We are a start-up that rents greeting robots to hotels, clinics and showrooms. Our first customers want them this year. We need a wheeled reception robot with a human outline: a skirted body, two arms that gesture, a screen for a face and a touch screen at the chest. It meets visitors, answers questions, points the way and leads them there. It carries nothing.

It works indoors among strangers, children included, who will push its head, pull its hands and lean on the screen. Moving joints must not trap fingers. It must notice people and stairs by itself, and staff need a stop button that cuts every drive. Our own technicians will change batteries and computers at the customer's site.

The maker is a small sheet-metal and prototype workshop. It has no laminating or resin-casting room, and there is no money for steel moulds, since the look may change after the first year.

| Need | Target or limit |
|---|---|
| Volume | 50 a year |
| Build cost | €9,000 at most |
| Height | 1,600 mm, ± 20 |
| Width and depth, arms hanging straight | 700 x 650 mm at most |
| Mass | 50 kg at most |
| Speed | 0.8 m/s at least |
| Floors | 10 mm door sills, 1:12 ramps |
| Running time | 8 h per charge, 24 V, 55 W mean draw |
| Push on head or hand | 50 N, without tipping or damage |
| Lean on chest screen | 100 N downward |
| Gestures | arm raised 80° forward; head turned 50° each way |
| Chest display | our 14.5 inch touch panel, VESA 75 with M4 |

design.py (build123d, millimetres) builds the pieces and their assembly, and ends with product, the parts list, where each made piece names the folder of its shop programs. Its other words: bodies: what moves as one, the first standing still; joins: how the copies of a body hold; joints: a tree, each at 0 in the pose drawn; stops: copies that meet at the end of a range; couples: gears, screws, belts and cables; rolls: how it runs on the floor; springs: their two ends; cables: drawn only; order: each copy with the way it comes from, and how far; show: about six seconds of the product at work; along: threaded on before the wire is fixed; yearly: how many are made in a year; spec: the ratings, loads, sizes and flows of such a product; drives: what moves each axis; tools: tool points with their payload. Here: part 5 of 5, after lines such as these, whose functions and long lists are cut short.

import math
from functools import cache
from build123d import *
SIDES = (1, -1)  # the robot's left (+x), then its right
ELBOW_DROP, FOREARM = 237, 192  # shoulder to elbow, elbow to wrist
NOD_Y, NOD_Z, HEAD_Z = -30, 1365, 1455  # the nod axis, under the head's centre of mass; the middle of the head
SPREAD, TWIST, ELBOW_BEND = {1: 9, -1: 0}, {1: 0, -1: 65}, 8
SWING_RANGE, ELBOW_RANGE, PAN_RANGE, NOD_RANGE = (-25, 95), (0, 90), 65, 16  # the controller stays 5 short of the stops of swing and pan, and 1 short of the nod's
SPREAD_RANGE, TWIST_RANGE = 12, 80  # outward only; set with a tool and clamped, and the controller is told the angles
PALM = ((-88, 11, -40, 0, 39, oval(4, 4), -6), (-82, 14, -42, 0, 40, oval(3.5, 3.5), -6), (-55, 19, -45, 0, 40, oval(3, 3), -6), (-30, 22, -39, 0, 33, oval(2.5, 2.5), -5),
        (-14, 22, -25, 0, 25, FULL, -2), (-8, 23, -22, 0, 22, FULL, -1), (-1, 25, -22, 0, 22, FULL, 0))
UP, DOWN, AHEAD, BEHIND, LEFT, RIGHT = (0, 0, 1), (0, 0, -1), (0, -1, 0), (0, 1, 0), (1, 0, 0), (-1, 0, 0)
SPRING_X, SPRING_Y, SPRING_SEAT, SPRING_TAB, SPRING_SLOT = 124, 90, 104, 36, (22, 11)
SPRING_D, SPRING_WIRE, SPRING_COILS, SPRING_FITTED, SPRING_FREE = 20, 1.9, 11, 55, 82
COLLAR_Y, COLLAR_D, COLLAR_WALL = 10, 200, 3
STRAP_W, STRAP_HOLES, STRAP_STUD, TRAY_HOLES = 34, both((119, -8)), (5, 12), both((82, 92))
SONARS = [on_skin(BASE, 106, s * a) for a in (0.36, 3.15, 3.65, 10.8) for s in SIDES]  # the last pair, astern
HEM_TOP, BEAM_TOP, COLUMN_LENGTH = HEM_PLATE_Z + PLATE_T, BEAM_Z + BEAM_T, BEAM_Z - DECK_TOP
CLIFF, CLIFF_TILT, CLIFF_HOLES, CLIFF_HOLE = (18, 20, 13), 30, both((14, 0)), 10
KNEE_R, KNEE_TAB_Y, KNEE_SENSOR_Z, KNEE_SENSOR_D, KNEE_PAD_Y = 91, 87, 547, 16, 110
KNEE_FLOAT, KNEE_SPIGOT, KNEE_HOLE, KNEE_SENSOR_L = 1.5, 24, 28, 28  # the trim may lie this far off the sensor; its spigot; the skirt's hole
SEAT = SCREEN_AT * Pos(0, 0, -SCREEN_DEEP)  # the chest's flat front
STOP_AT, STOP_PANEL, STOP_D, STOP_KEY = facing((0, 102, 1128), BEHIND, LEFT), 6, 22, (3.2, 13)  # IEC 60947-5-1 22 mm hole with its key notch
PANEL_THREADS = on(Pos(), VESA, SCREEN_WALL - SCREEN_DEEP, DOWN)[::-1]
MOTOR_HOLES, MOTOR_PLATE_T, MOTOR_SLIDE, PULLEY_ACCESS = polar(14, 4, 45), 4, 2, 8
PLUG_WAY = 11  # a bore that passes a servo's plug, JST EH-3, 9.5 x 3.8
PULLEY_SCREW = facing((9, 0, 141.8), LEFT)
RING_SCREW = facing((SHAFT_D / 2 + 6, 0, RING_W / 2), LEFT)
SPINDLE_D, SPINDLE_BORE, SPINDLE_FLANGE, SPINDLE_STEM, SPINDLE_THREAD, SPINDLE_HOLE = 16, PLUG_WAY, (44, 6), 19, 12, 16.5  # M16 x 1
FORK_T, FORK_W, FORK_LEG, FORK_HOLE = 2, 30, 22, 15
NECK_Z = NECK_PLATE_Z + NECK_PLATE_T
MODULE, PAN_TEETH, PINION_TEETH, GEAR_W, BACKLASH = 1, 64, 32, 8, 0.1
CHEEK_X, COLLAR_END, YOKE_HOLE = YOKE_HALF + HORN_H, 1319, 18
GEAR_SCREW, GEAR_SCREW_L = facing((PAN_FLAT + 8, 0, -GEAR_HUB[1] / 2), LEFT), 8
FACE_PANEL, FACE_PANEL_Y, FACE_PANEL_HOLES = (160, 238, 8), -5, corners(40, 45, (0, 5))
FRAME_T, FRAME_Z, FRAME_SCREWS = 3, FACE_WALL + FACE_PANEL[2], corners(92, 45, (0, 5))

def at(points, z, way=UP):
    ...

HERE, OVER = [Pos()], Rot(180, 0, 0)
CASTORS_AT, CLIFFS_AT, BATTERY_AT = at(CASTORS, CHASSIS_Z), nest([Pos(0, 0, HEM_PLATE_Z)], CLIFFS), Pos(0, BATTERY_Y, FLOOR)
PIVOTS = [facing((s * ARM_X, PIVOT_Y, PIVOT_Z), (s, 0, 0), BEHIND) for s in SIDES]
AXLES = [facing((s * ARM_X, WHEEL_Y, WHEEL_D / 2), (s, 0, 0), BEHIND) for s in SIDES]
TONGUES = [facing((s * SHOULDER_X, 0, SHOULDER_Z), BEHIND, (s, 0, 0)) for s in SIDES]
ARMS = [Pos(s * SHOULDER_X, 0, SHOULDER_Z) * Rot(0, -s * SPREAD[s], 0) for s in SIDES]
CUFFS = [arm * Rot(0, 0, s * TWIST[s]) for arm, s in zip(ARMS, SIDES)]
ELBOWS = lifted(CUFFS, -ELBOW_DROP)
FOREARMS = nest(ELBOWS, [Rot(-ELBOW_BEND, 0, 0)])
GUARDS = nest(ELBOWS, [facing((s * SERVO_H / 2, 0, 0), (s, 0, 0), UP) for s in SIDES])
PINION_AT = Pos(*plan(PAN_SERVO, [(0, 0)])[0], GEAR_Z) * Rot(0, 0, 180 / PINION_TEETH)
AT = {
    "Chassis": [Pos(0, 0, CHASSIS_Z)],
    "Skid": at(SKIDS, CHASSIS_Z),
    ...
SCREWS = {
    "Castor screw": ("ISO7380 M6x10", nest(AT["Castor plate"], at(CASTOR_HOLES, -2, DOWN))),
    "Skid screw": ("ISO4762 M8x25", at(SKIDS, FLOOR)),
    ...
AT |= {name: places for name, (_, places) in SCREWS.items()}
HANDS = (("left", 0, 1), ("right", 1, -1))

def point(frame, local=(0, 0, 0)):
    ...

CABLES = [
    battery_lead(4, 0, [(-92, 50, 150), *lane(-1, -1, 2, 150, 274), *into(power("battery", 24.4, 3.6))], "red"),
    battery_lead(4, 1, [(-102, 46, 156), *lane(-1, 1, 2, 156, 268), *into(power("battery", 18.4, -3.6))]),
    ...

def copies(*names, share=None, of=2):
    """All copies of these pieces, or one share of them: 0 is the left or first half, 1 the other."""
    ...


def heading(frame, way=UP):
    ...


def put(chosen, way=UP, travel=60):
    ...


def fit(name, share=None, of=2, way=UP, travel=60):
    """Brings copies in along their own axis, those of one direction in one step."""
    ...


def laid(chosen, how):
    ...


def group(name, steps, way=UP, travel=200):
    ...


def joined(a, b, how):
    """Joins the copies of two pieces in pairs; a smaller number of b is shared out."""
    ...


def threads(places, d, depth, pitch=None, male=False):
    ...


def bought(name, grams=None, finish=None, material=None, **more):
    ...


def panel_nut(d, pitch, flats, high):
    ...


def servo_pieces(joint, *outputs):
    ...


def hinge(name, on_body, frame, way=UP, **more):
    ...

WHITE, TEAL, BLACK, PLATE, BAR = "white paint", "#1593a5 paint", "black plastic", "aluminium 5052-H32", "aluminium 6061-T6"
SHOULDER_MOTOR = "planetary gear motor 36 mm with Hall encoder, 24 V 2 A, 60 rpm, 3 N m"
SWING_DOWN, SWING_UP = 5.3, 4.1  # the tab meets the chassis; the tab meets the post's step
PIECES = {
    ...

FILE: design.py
    "Host computer": bought("fanless computer 12 V 18 W, HDMI, four USB-A, Ethernet, USB-C with display and power, fused fan socket", 650, "black paint"),
    "Navigation computer": bought("navigation computer 5 V 6 W", 280, "black paint"),
    "Host converter": bought("DC-DC converter 24 V to 12 V 6 A", 110, "aluminium"),
    "Servo converter": bought("DC-DC converter 24 V to 12 V 10 A", 120, "aluminium"),
    "Logic converter": bought("DC-DC converter 24 V to 5 V 5 A", 100, "aluminium"),
    "Fan": bought("axial fan 50 x 50 x 15, 12 V 1.4 W, 22 m3/h", 25, BLACK),
    "Card reader": bought("contactless and slot card reader 5 V, USB", 90, BLACK),
    "Range sensor": bought("infrared range sensor M16, 5 V, analogue, M8 plug", 25, "#d8dadc plastic", threads=threads(HERE, KNEE_SENSOR_D, KNEE_SENSOR_L, 1, True)),
    "Presence sensor": bought("passive infrared presence sensor 5 V, for a 15 mm hole", 5, "white plastic"),
    "Shoulder motor": bought(SHOULDER_MOTOR, 409, "steel", threads=threads(at(MOTOR_HOLES, 0), 3, 7)),
    "Shoulder motor shaft": bought(SHOULDER_MOTOR, 11, "steel"),
    "Small pulley": bought("timing pulley HTD 5M, 20 teeth, for 9 mm belt, bore 8", finish="aluminium", material=BAR, threads=threads([PULLEY_SCREW * Pos(0, 0, 1)], 4, 6)),
    "Large pulley": bought("timing pulley HTD 5M, 40 teeth, for 9 mm belt, no flanges, four holes in its web, bore 20 with keyway", finish="aluminium", material=BAR),
    "Shoulder belt": bought("timing belt HTD 5M, 9 wide, 300 long", 11, "black rubber", "rubber"),
    "Shoulder key": bought("low parallel key 6 x 4 x 18, round ends", finish="steel", material="steel C45"),
    "Shoulder circlip": bought("shaft circlip DIN 471 20 x 1.2, groove 19 x 1.3", finish="blackened steel", material="spring steel", flexible=True),
    "Pan circlip": bought("shaft circlip DIN 471 25 x 1.2, groove 23.9 x 1.3", finish="blackened steel", material="spring steel", flexible=True),
    "Encoder ring": bought("magnetic encoder ring on its hub, bore 20, 34 across", 30, "steel", threads=threads([RING_SCREW * Pos(0, 0, 1)], 4, 7)),
    **{f"{place} bush": bought(f"push-in cable bush with one rim, rubber, hole {d}", finish="black rubber", material="rubber")
       for place, d in (("Cliff", CLIFF_HOLE), ("Fork", FORK_HOLE), ("Yoke", YOKE_HOLE))},
    **{f"{place} bush": bought(f"split push-in cable bush with one rim, rubber, hole {PLUG_WAY}", finish="black rubber", material="rubber") for place in ("Shaft", "Spindle")},
    "Encoder reader": bought("absolute magnetic encoder read head 5 V, PWM output", 10, BLACK),
    "Spread spring": bought("conical spring washer DIN 6796 M8, 18 x 8.4 x 2, free height 2.6, 18000 N", finish="blackened steel", material="spring steel"),
    "Twist spring": bought("ribbed conical spring washer M16, 24 x 17 x 1.5, free height 2.1, 8000 N", finish="blackened steel", material="spring steel"),
    **servo_pieces("Elbow", "horn", "idler"),
    **servo_pieces("Pan", "horn"),
    **servo_pieces("Nod", "horn"),
    "Depth camera": bought("depth camera 5 V, USB", 60, BLACK),
    "Touch panel": bought("open-frame touch display 14.5 inch, 12 V 8 W, VESA 75, HDMI, USB and DC sockets in its back", 1150, BLACK, threads=threads(PANEL_THREADS, 4, 9)),
    "Stop button": bought("emergency stop button 22 mm, 40 mm head, twist release, with key lug", 30, "red plastic", threads=threads(HERE, STOP_D, 16, 1.5, True)),
    "Stop nut": panel_nut(STOP_D, 1.5, 27, 3),
    "Stop contacts": bought("contact block 2 NC, 24 V 3 A, for a 22 mm button", 30, BLACK, threads=threads([Pos(0, 0, -12)], STOP_D, 4, 1.5)),
    "Face panel": bought("LCD panel 10.8 inch, 12 V 4 W", 330, BLACK, threads=threads(at(FACE_PANEL_HOLES, FRAME_Z), 3, 5.5)),
    "Face driver": bought("display driver with USB hub and 2 x 3 W amplifier, one USB-C input", 50, BLACK),
    "Face camera": bought("camera module with two microphones, 5 V, USB", 12, BLACK),
    "Speaker": bought("loudspeaker 40 mm, 4 ohm 3 W", 28, BLACK),
    **{f"{joint} bearing {race}": bought(f"BEARING {number}") for joint, number in (("Shoulder", 6804), ("Neck", 6805), ("Elbow", 686), ("Nod", 686), ("Pulley", 686)) for race in ("outer", "inner")},
    **{name: bought(size) for name, size in {
        "Pivot nut": "ISO7040 M8", "Contact nut": "ISO4032 M6", "Spread nut": "ISO4032 M8", "Twist nut": "ISO4035 M16x1", "Strap nut": "ISO4032 M5",
        "Contact washer": "ISO7089 M6", "Strap stud": "STUD M{}x{}".format(*STRAP_STUD), "Fan nut": "CLINCH M4",
        "Unit nut": "CLINCH M4", "Skirt nut": "CLINCH M3", "Angle nut": "CLINCH M5", "Belt nut": "CLINCH M4", "Bracket nut": "CLINCH M5",
        "Pulley set screw": "ISO4026 M4x6", "Ring set screw": "ISO4026 M4x6", "Gear set screw": f"ISO4026 M4x{GEAR_SCREW_L}"}.items()},
    **{name: bought(size) for name, (size, _) in SCREWS.items()},
}
PIECES["Twist spindle"]["threads"] = threads([Pos(0, 0, SPINDLE_STEM)], SPINDLE_D, SPINDLE_THREAD, 1, True)


def side_bodies(side, k):
    own = side.capitalize()
    return {
        f"{side} suspension": copies(f"{own} swing arm") + copies("Pivot sleeve", "Pivot bolt", "Pivot nut", "Wheel motor", "Wheel motor screw", share=k),
        f"{side} wheel": copies("Wheel shaft", "Wheel key", "Wheel rim", "Tyre", "Axle washer", "Axle screw", share=k),
        f"{side} shoulder motor": copies("Shoulder motor shaft", "Small pulley", "Pulley set screw", "Pulley stub", "Pulley bearing inner", share=k),
        f"{side} shoulder": copies("Shoulder shaft", "Large pulley", "Pulley spacer", "Shoulder key", "Shoulder bearing inner", "Shoulder circlip", "Encoder ring", "Ring set screw", "Spread pin",
                                   "Shoulder inner spacer", "Swing stop", "Encoder shim", "Shaft bush", "Spread friction washer", "Spread spring", "Spread bolt", "Spread nut", share=k),
        f"{side} upper arm": copies(f"{own} arm front", f"{own} arm rear") + copies("Arm spar", "Spar head", "Spar foot", "Arm screw", share=k),
        f"{side} cuff": copies("Twist spindle", "Twist pin", "Twist friction washer", "Twist spring", "Twist nut", "Spindle bush", "Elbow fork", "Fork bush", "Cuff",
                               "Fork screw", "Elbow horn", "Elbow idler", "Elbow screw", "Elbow guard", "Elbow pin", "Elbow bearing inner", "Elbow pin screw", share=k),
        f"{side} forearm": copies(f"{own} hand") + copies("Elbow servo", "Forearm spar", "Elbow bearing outer", "Spar screw", "Forearm front", "Forearm rear", "Forearm screw", "Wrist screw", share=k)}


def side_joints(side, k, s):
    return [
        hinge(f"{side} suspension", "frame", PIVOTS[k], (0, 0, s), range=[-SWING_DOWN, SWING_UP]),
        hinge(f"{side} wheel", f"{side} suspension", AXLES[k], (0, 0, s)),
        hinge(f"{side} shoulder", "frame", TONGUES[k], (-s, 0, 0), range=list(SWING_RANGE)),
        hinge(f"{side} shoulder motor", "frame", AT["Shoulder motor"][k], (0, 0, -s)),
        hinge(f"{side} spread", f"{side} shoulder", TONGUES[k], (0, 0, -s), moves=f"{side} upper arm", range=[-SPREAD[s], SPREAD_RANGE - SPREAD[s]],
              holds_by=copies("Spread friction washer", "Spar head", share=k)),
        hinge(f"{side} twist", f"{side} upper arm", AT["Twist spindle"][k], (0, 0, s), moves=f"{side} cuff", range=[-TWIST[s], TWIST_RANGE - TWIST[s]],
              holds_by=copies("Twist friction washer", "Spar foot", share=k)),
        hinge(f"{side} elbow", f"{side} cuff", ELBOWS[k], RIGHT, moves=f"{side} forearm", range=[end - ELBOW_BEND for end in ELBOW_RANGE])]


def side_stops(side, k, s):
    arm = copies(f"{side.capitalize()} swing arm")
    ends = {joint["name"]: joint.get("range") for joint in side_joints(side, k, s)}
    return [{"joint": f"{side} suspension", "at": -SWING_DOWN, "between": arm + copies("Chassis")},
            {"joint": f"{side} suspension", "at": SWING_UP, "between": arm + copies("Spring post", share=k)},
            *[{"joint": f"{side} shoulder", "at": end, "between": copies("Swing stop", share=k) + copies("Shoulder beam")} for end in SWING_RANGE],
            *[{"joint": f"{side} {joint}", "at": end, "between": copies(plate, f"{joint.capitalize()} pin", share=k)}
              for joint, plate in (("spread", "Spar head"), ("twist", "Spar foot")) for end in ends[f"{side} {joint}"]]]


def wheel_steps(side, k, s):
    out = (s, 0, 0)
    block = [*fit("Pivot block", k), *fit("Pivot bush", k), *fit("Pivot sleeve", k)]
    unit = [*put(copies(f"{side.capitalize()} swing arm")), *put(copies("Wheel motor", "Wheel shaft", share=k), (-s, 0, 0)), *fit("Wheel motor screw", k),
            *fit("Wheel key", k, way=LEFT, travel=6), *group(f"{side} wheel", fit("Wheel rim", k) + fit("Tyre", k), out, 60), *fit("Axle washer", k), *fit("Axle screw", k),
            *group(f"{side} pivot", block, UP, 60), *fit("Pivot bolt", k, travel=80), *fit("Pivot nut", k, travel=20)]
    return [{"group": f"{side} wheel unit", "steps": unit}, {"put": [f"@{side} wheel unit"], "path": [[0, 0, -5], [s * 32, 0, 0], [0, 0, -160]]}, *fit("Block screw", k)]


def shoulder_steps(side, k, s):
    """Built on the bench: the bearings are pressed onto the shaft by their inner rings, and the housing slides over them."""
    inward = (-s, 0, 0)
    small = [*fit("Pulley stub", k), *put(bearing("Pulley", k), (s, 0, 0)), *fit("Small pulley", k, way=DOWN)]
    motor = [*fit("Motor plate", k), *put(copies("Shoulder motor", "Shoulder motor shaft", share=k), inward), *fit("Shoulder motor screw", k),
             *group(f"{side} small pulley", small, (s, 0, 0), 60), *fit("Pulley set screw", k)]
    unit = [*fit("Shoulder shaft", k), *fit("Spread pin", k), *fit("Shoulder key", k, way=LEFT), *fit("Large pulley", k, way=DOWN, travel=90), *fit("Pulley spacer", k, way=DOWN, travel=90),
            *group(f"{side} motor", motor, inward, 90), *put(bearing("Shoulder", 2 * k + 1, 4), inward), *fit("Shoulder inner spacer", k, way=DOWN), *fit("Shoulder spacer", k, way=DOWN),
            *put(bearing("Shoulder", 2 * k, 4), inward), *laid(copies("Shoulder circlip", share=k), "opened"), *fit("Shoulder housing", k, way=DOWN),
            *laid(copies("Shoulder belt", share=k), "threaded"),  # hooked on the small pulley, and slid onto the large one with the motor plate pushed in
            *fit("Pulley standoff", k), *fit("Pulley bracket", k), *fit("Pulley bracket screw", k), *fit("Motor plate screw", k, travel=110),
            *put(copies("Swing stop", share=k), inward), *fit("Encoder shim", k, way=DOWN), *fit("Encoder ring", k, way=DOWN, travel=14), *fit("Ring set screw", k), *fit("Shaft bush", k)]
    return [*group(f"{side} shoulder unit", unit, (s, 0, 0), 130), {"put": copies("Housing screw", share=k), "path": [[0, 0, -80], [s * 150, 0, 0]]},
            *fit("Encoder reader", k, way=(-s, 0, 0), travel=16), *fit("Encoder screw", k)]


def arm_steps(side, k):
    own = side.capitalize()
    spar = [*fit("Arm spar", k), *fit("Spar head", k, way=AHEAD), *fit("Spar foot", k, way=DOWN)]  # welded in a jig, and then plated
    elbow = [*fit("Twist spindle", k), *fit("Twist pin", k), *fit("Elbow fork", k, way=DOWN), *fit("Fork bush", k), *fit("Fork screw", k, travel=80),
             *put(copies("Elbow servo", "Elbow horn", "Elbow idler", share=k), heading(FOREARMS[k], DOWN)), *fit("Elbow screw", k), *fit("Elbow guard", k),
             *fit("Forearm spar", k), *fit("Spar screw", k), *fit("Elbow pin", k),
             *[step for n in (2 * k, 2 * k + 1) for step in put(bearing("Elbow", n, 4), heading(GUARDS[n]))], *fit("Elbow pin screw", k),
             *put(copies("Forearm front", share=k), heading(CUFFS[k], AHEAD)), *fit(f"{own} hand", way=BEHIND), *fit("Forearm rear", k, way=BEHIND), *fit("Forearm screw", k), *fit("Wrist screw", k),
             *fit("Cuff", k), *fit("Twist friction washer", k), *group(f"{side} spar", spar, heading(ARMS[k]), 60),
             *[step for name in ("Twist spring", "Twist nut", "Spindle bush") for step in fit(name, k, travel=30)]]
    return [*fit("Spread friction washer", k), *group(f"{side} arm", elbow, BEHIND, 120), *fit("Spread spring", k), *fit("Spread bolt", k),
            *fit("Spread nut", k), *fit(f"{own} arm front", way=AHEAD), *fit(f"{own} arm rear", way=BEHIND), *fit("Arm screw", k)]


def steps(*names):
    return [step for name in names for step in fit(name)]


def bearing(joint, share=None, of=2):
    return copies(f"{joint} bearing outer", f"{joint} bearing inner", share=share, of=of)


def ring_plate(name, k, *nuts):
    plate = [*steps(name, *nuts), *fit("Angle nut", k - 2), *fit("Plate liner", k - 1, 3), *fit("Column angle", k, 4), *fit("Angle screw", k, 4)]
    return [*fit("Column pin", k - 2, travel=70), *fit("Slot nut", k, 4, BEHIND, COLUMN_LENGTH), *group(name, plate, UP, COLUMN_LENGTH), *fit("Slot screw", k, 4)]


def rack(name, k, *more):
    return [*fit("Rack slot nut", k, 2, BEHIND, COLUMN_LENGTH), *group(name, [*fit(name), *more], UP, COLUMN_LENGTH), *fit("Rack screw", k)]


TALL = COLUMN_LENGTH + 200
ORDER = [
    *fit("Chassis"), *[step for hand in HANDS for step in wheel_steps(*hand)], *put(copies("Castor plate", "Castor fork", "Castor wheel"), DOWN), *fit("Castor screw", travel=80),
    *fit("Skid", way=DOWN), *steps("Skid screw", "Wheel spring"), *fit("Spring post", travel=100), *steps("Spring post screw", "Wheel driver", "Driver screw", "Edge relay", "Sensor hub", "Cover plug", "Sensor screw", "Post"),
    *fit("Post screw", 0),
    *group("deck", [*steps("Deck", "Deck liner", "Column"), *fit("Column screw", 0), *fit("Slot nut", 0, 2, BEHIND, COLUMN_LENGTH), *fit("Column angle", 0), *fit("Angle screw", 0), *fit("Slot screw", 0),
                    *steps("Lidar", "Lidar screw", "Cover rest", "Hem standoff"), *fit("Hem screw", 0)]),
    *fit("Post screw", 1), *fit("Collar", travel=TALL),
    *group("electronics", [*steps("Hem plate", "Fan nut"), *fit("Skirt nut", travel=5), *fit("Plate liner", 0, 3), *steps("Cliff bush"),
                           *steps("Fan", "Fan screw"), *fit("Board standoff", 0), *fit("Power board"), *fit("Board screw", 0)], UP, TALL),
    *fit("Hem screw", 1),
    *rack("Electronics rack", 0, *steps("Unit nut", "Host computer", "Navigation computer", "Host converter", "Servo converter", "Logic converter", "Screen fuse", "Unit screw")),
    *ring_plate("Knee plate", 2),
    *group("skirt", [*fit("Skirt"), *fit("Hatch frame", way=DOWN, travel=300)], UP, TALL), *fit("Skirt screw"),
    *ring_plate("Hip plate", 3, "Belt nut"), *steps("Card reader", "Card reader screw"),
    *group("front hips", [*fit("Hip shell", 0), *fit("Knee trim", 0, way=AHEAD, travel=140), *fit("Belt front", way=AHEAD, travel=140), *fit("Presence sensor")], AHEAD),
    *group("rear hips", [*fit("Hip shell", 1), *fit("Knee trim", 1, way=AHEAD, travel=140), *fit("Belt rear", way=BEHIND, travel=140)], BEHIND),
    *steps("Belt screw", "Range sensor"), *rack("Motion rack", 1, *fit("Board standoff", 1)), *fit("Motion board"), *fit("Board screw", 1),
    *fit("Shoulder beam"), *fit("Column screw", 1), *[step for hand in HANDS for step in shoulder_steps(*hand)],
    *group("bracket block", steps("Bracket block", "Bracket pin")), *steps("Bracket block screw", "Neck standoff"),
    # The pan shaft stands on its flange in the press; both bearings are pushed onto it by their inner rings, and slide into the housing
    *group("neck", [*fit("Pan shaft"), *fit("Neck housing", way=DOWN, travel=90), *put(bearing("Neck", 1), DOWN, 90), *fit("Neck inner spacer", way=DOWN), *fit("Neck spacer", way=DOWN),
                    *put(bearing("Neck", 0), DOWN), *laid(copies("Pan circlip"), "opened"), *fit("Neck plate", way=DOWN), *fit("Neck screw"), *fit("Neck collar", travel=100), *fit("Collar screw"),
                    *put(copies("Pan servo", "Pan horn")), *fit("Servo screw", 0), *fit("Pan pinion", way=DOWN), *fit("Pinion screw"),
                    *group("pan gear", steps("Pan gear", "Pan pin"), DOWN, 60), *fit("Gear set screw")]),
    *fit("Neck plate screw"),
    *group("chest front", [*fit("Chest front"), {"put": copies("Depth camera"), "path": [heading(SEAT, (0, 0, -1)), heading(SEAT, (0, -30, 0)), [0, 150, 0]]}, *fit("Depth camera screw", travel=150),
                           *group("screen", [*fit("Screen bezel"), *fit("Touch panel", way=DOWN), *fit("Screen back", way=DOWN), *fit("Bezel screw")], heading(SEAT), 60),
                           *group("bracket", [*fit("Screen bracket"), *fit("Bracket nut", travel=20)], heading(SEAT, DOWN)), *fit("VESA screw", travel=200)], AHEAD, 250),
    *fit("Bracket screw", travel=150),
    *group("chest rear", [*steps("Chest rear", "Stop button", "Stop nut"), *fit("Stop contacts", way=DOWN)], BEHIND), *fit("Chest screw", travel=120),
    *[step for side, k, _ in HANDS for step in arm_steps(side, k)],
    *steps("Neck guard", "Nod yoke", "Yoke screw", "Neck guard screw", "Yoke bush"), *put(bearing("Nod", 1), RIGHT), *fit("Nod pin", travel=15), *fit("Nod shim", way=DOWN),
    *put(copies("Nod servo", "Nod horn"), RIGHT, 12), *fit("Servo screw", 1), *fit("Nod standoff"),
    *group("face", [*fit("Head front"), *fit("Face window", way=DOWN), *fit("Face surround", way=DOWN), *steps("Face camera", "Face camera screw"),
                    *group("face panel", steps("Face panel", "Head frame", "Face panel screw", "Face driver", "Face driver screw"), BEHIND), *fit("Frame screw")], AHEAD),
    *steps("Nod screw", "Nod pin screw", "Nod stub", "Nod stub screw"), *group("nod bracket", [*fit("Nod bracket"), *put(bearing("Nod", 0), LEFT)], LEFT, 60), *fit("Nod bracket screw"),
    *group("head rear", [*fit("Head rear"), *[step for side, k, s in HANDS for step in group(f"{side} ear", fit("Ear cap", k) + fit("Speaker", k, way=DOWN), (-s, 0, 0), 40)]], BEHIND),
    *fit("Head screw", travel=120),
    # What is opened or changed in service goes on last: the cliff sensors, the battery's drawer, both covers and the hatch
    *[{"put": copies(name, share=k), "path": [[0, 0, -20], [0, -150 * s, 0]]} for name in ("Cliff sensor", "Cliff screw") for k, s in enumerate(SIDES)],
    *group("battery", [*steps("Battery tray"), *fit("Strap stud", way=DOWN), *steps("Battery pad", "Battery"), *fit("Battery strap", travel=120), *fit("Strap nut")], BEHIND, 250),
    *fit("Tray screw"), *fit("Front cover", way=AHEAD, travel=300),
    *group("rear cover", [*fit("Rear cover"),
                          *group("dock", [*steps("Dock panel", "Main switch", "Switch nut", "Charging socket", "Socket nut", "Dock receiver", "Dock contact", "Contact washer"),
                                          *fit("Contact nut", 0), *fit("Contact lug"), *fit("Contact nut", 1)], BEHIND, 60),
                          *fit("Dock screw")], BEHIND, 300),
    *steps("Cover screw", "Sonar"), *laid(copies("Front bumper", "Rear bumper"), "wound"),  # the strips are rolled on from one end
    *fit("Hatch", way=BEHIND, travel=150), *fit("Hatch screw"), *fit("Hatch hem screw"),
]

product = {
    "name": "Reception robot",
    "yearly": 50,
    "pieces": PIECES,
    "bodies": {
        "frame": copies("Chassis"),
        **{body: members for side, k, _ in HANDS for body, members in side_bodies(side, k).items()},
        **{f"castor {k + 1}{part}": copies(f"Castor {piece}", share=k, of=4) for k in range(4) for part, piece in (("", "fork"), (" wheel", "wheel"))},
        "pan pinion": copies("Pan horn", "Pan pinion", "Pinion screw"),
        "neck": copies("Pan shaft", "Neck bearing inner", "Neck inner spacer", "Neck guard", "Neck guard screw", "Pan circlip", "Pan gear", "Gear set screw", "Nod yoke", "Yoke screw", "Yoke bush", "Nod servo", "Nod bearing outer",
                       "Pan pin", "Nod standoff", "Nod bracket", "Nod bracket screw") + copies("Servo screw", share=1),
        "head": copies("Nod horn", "Nod screw", "Nod bearing inner", "Nod pin", "Nod shim", "Nod pin screw", "Nod stub", "Nod stub screw", "Head frame", "Frame screw", "Face panel", "Face panel screw",
                       "Face driver", "Face driver screw", "Face camera", "Face camera screw", "Head front", "Face window", "Face surround", "Head rear", "Head screw", "Ear cap", "Speaker")},
    "joins": [  # the bearing seats are k5, and drawn at their nominal size
        *joined("Pivot bush", "Pivot block", "press"), *joined("Tyre", "Wheel rim", "glue"), *joined("Battery pad", "Battery tray", "glue"),
        *joined("Front bumper", "Front cover", "glue"), *joined("Rear bumper", "Rear cover", "glue"), *[[sonar, f"{'Rear' if seat.position.Y > COLLAR_Y else 'Front'} cover-1", "press"] for sonar, seat in zip(copies("Sonar"), SONARS)],
        *joined("Cover rest", "Deck", "glue"), *joined("Hatch frame", "Skirt", "glue"), *joined("Collar", "Deck", "glue"), *joined("Deck liner", "Deck", "press"),
        *[[liner, f"{plate} plate-1", "press"] for k, plate in enumerate(("Hem", "Knee", "Hip")) for liner in copies("Plate liner", share=k, of=3)],
        *[[clinched, f"{plate} plate-1", "press"] for k, plate in enumerate(("Knee", "Hip")) for clinched in copies("Angle nut", share=k)],
        *joined("Unit nut", "Electronics rack", "press"), *joined("Fan nut", "Hem plate", "press"), *joined("Strap stud", "Battery tray", "press"),
        *joined("Column pin", "Column", "press"), *joined("Bracket pin", "Bracket block", "press"), *joined("Dock receiver", "Dock panel", "glue"),
        *joined("Shaft bush", "Shoulder shaft", "press"), *joined("Spindle bush", "Twist spindle", "press"),
        *joined("Spar head", "Arm spar", "weld"), *joined("Spar foot", "Arm spar", "weld"), *joined("Cuff", "Twist spindle", "press"), *joined("Pan pin", "Pan gear", "press"),
        *joined("Elbow guard", "Elbow fork", "glue"), *joined("Elbow bearing outer", "Forearm spar", "glue"),
        *joined("Skirt nut", "Hem plate", "press"), *joined("Belt nut", "Hip plate", "press"), *joined("Bracket nut", "Screen bracket", "press"),
        *joined("Knee trim", "Hip shell", "glue"), ["Belt front-1", "Hip shell-1", "glue"], ["Belt rear-1", "Hip shell-2", "glue"], *joined("Presence sensor", "Belt front", "glue"),
        *joined("Cliff bush", "Hem plate", "press"), *joined("Fork bush", "Elbow fork", "press"), *joined("Yoke bush", "Nod yoke", "press"), *joined("Spread pin", "Shoulder shaft", "press"), *joined("Twist pin", "Twist spindle", "press"),
        *joined("Shoulder bearing inner", "Shoulder shaft", "press"), *joined("Neck bearing inner", "Pan shaft", "press"),
        *joined("Pulley stub", "Small pulley", "press"), *joined("Pulley bearing inner", "Pulley stub", "press"),
        ["Nod bearing outer-1", "Nod bracket-1", "glue"], ["Nod bearing outer-2", "Nod yoke-1", "glue"],
        *joined("Face window", "Head front", "glue"), *joined("Face surround", "Head front", "glue"), *joined("Ear cap", "Head rear", "glue"), *joined("Speaker", "Ear cap", "glue")],
    "joints": [
        *[joint for hand in HANDS for joint in side_joints(*hand)],
        *[joint for k in range(4) for joint in (hinge(f"castor {k + 1}", "frame", CASTORS_AT[k]), hinge(f"castor {k + 1} wheel", f"castor {k + 1}", AT["Castor wheel"][k]))],
        hinge("pan", "frame", Pos(0, 0, NECK_Z), moves="neck", range=[-PAN_RANGE, PAN_RANGE]),
        hinge("pan pinion", "frame", PINION_AT),
        hinge("nod", "neck", Pos(0, NOD_Y, NOD_Z), LEFT, moves="head", range=[-NOD_RANGE, NOD_RANGE])],
    "stops": [*[stop for hand in HANDS for stop in side_stops(*hand)], *[{"joint": "pan", "at": s * PAN_RANGE, "between": ["Pan pin-1", "Neck plate-1"]} for s in SIDES],
              *[{"joint": "nod", "at": s * NOD_RANGE, "between": ["Head frame-1", post]} for s, post in zip((-1, 1, 1, -1), copies("Nod standoff")[1:])]],
    "couples": [
        *[{"follows": f"{side} shoulder motor", "drive": f"{side} shoulder", "between": copies("Small pulley", "Large pulley", share=k), "belt": f"Shoulder belt-{k + 1}"}
          for side, k, _ in HANDS],
        {"follows": "pan pinion", "drive": "pan", "ratio": -PAN_TEETH / PINION_TEETH, "between": ["Pan pinion-1", "Pan gear-1"]}],
    "springs": [{"copy": f"Wheel spring-{k + 1}", "from": ["frame", [s * SPRING_X, SPRING_Y, SPRING_SEAT + SPRING_FITTED]], "to": [f"{side} suspension", [s * SPRING_X, SPRING_Y, SPRING_SEAT]]}
                for side, k, s in HANDS],
    "rolls": {"along": list(AHEAD), "wheels": [[f"{side} wheel", f"Tyre-{k + 1}"] for side, k, _ in HANDS] + [[f"castor {k} wheel", f"Castor wheel-{k}"] for k in range(1, 5)]},
    "drives": [
        *[drive for side, k, _ in HANDS for drive in (
            {"joint": f"{side} wheel", "by": copies("Wheel motor", "Wheel shaft", share=k), "rated": 6.7, "peak": 7.8, "speed": 720},  # peak: at the driver's 7 A limit
            {"joint": f"{side} shoulder", "by": copies("Shoulder motor", "Shoulder motor shaft", share=k), "rated": 5.7, "peak": 6.7, "speed": 45},  # at 2.4 A
            {"joint": f"{side} elbow", "by": copies("Elbow servo", "Elbow horn", share=k), "rated": 1.4, "peak": 4.1, "speed": 60})],
        {"joint": "pan", "by": copies("Pan servo", "Pan horn"), "rated": 2.5, "peak": 7.4, "speed": 60},
        {"joint": "nod", "by": copies("Nod servo", "Nod horn"), "rated": 1.4, "peak": 4.1, "speed": 40}],
    "tools": [{"on": f"{side.capitalize()} hand-1", "at": point(FOREARMS[k], (0, 0, PALM[0][0] - FOREARM)), "payload_kg": 0} for side, k, _ in HANDS],  # the arms only gesture
    "cables": CABLES,
    "order": ORDER,
    "show": [
        {"move": {"roll": 300, "nod": 12}, "seconds": 1.2},
        {"move": {"nod": -5, "pan": -35, "right shoulder": 45, "right elbow": 60}, "light": True, "seconds": 1.4},
        {"move": {"pan": 35, "right shoulder": 0, "right elbow": 0, "left shoulder": 60, "left elbow": 45}, "seconds": 1.8},
        {"move": {"roll": 0, "pan": 0, "nod": 0, "left shoulder": 0, "left elbow": 0}, "seconds": 1.6}],
    "spec": {"grams": 50000, "size": [None, None, 1600], "volts": 24, "watts": 55, "run_hours": 8, "mates": [["Screen back-1", "VESA 75"]],
             # A visitor pushes a hand aside, leans on the screen, or pushes the head
             "loads": [{"on": "Left hand-1", "newtons": 50, "way": list(LEFT)}, {"on": "Screen bezel-1", "newtons": 100, "way": list(DOWN)},
                       {"on": "Head front-1", "newtons": 50, "way": list(LEFT)}]},
}
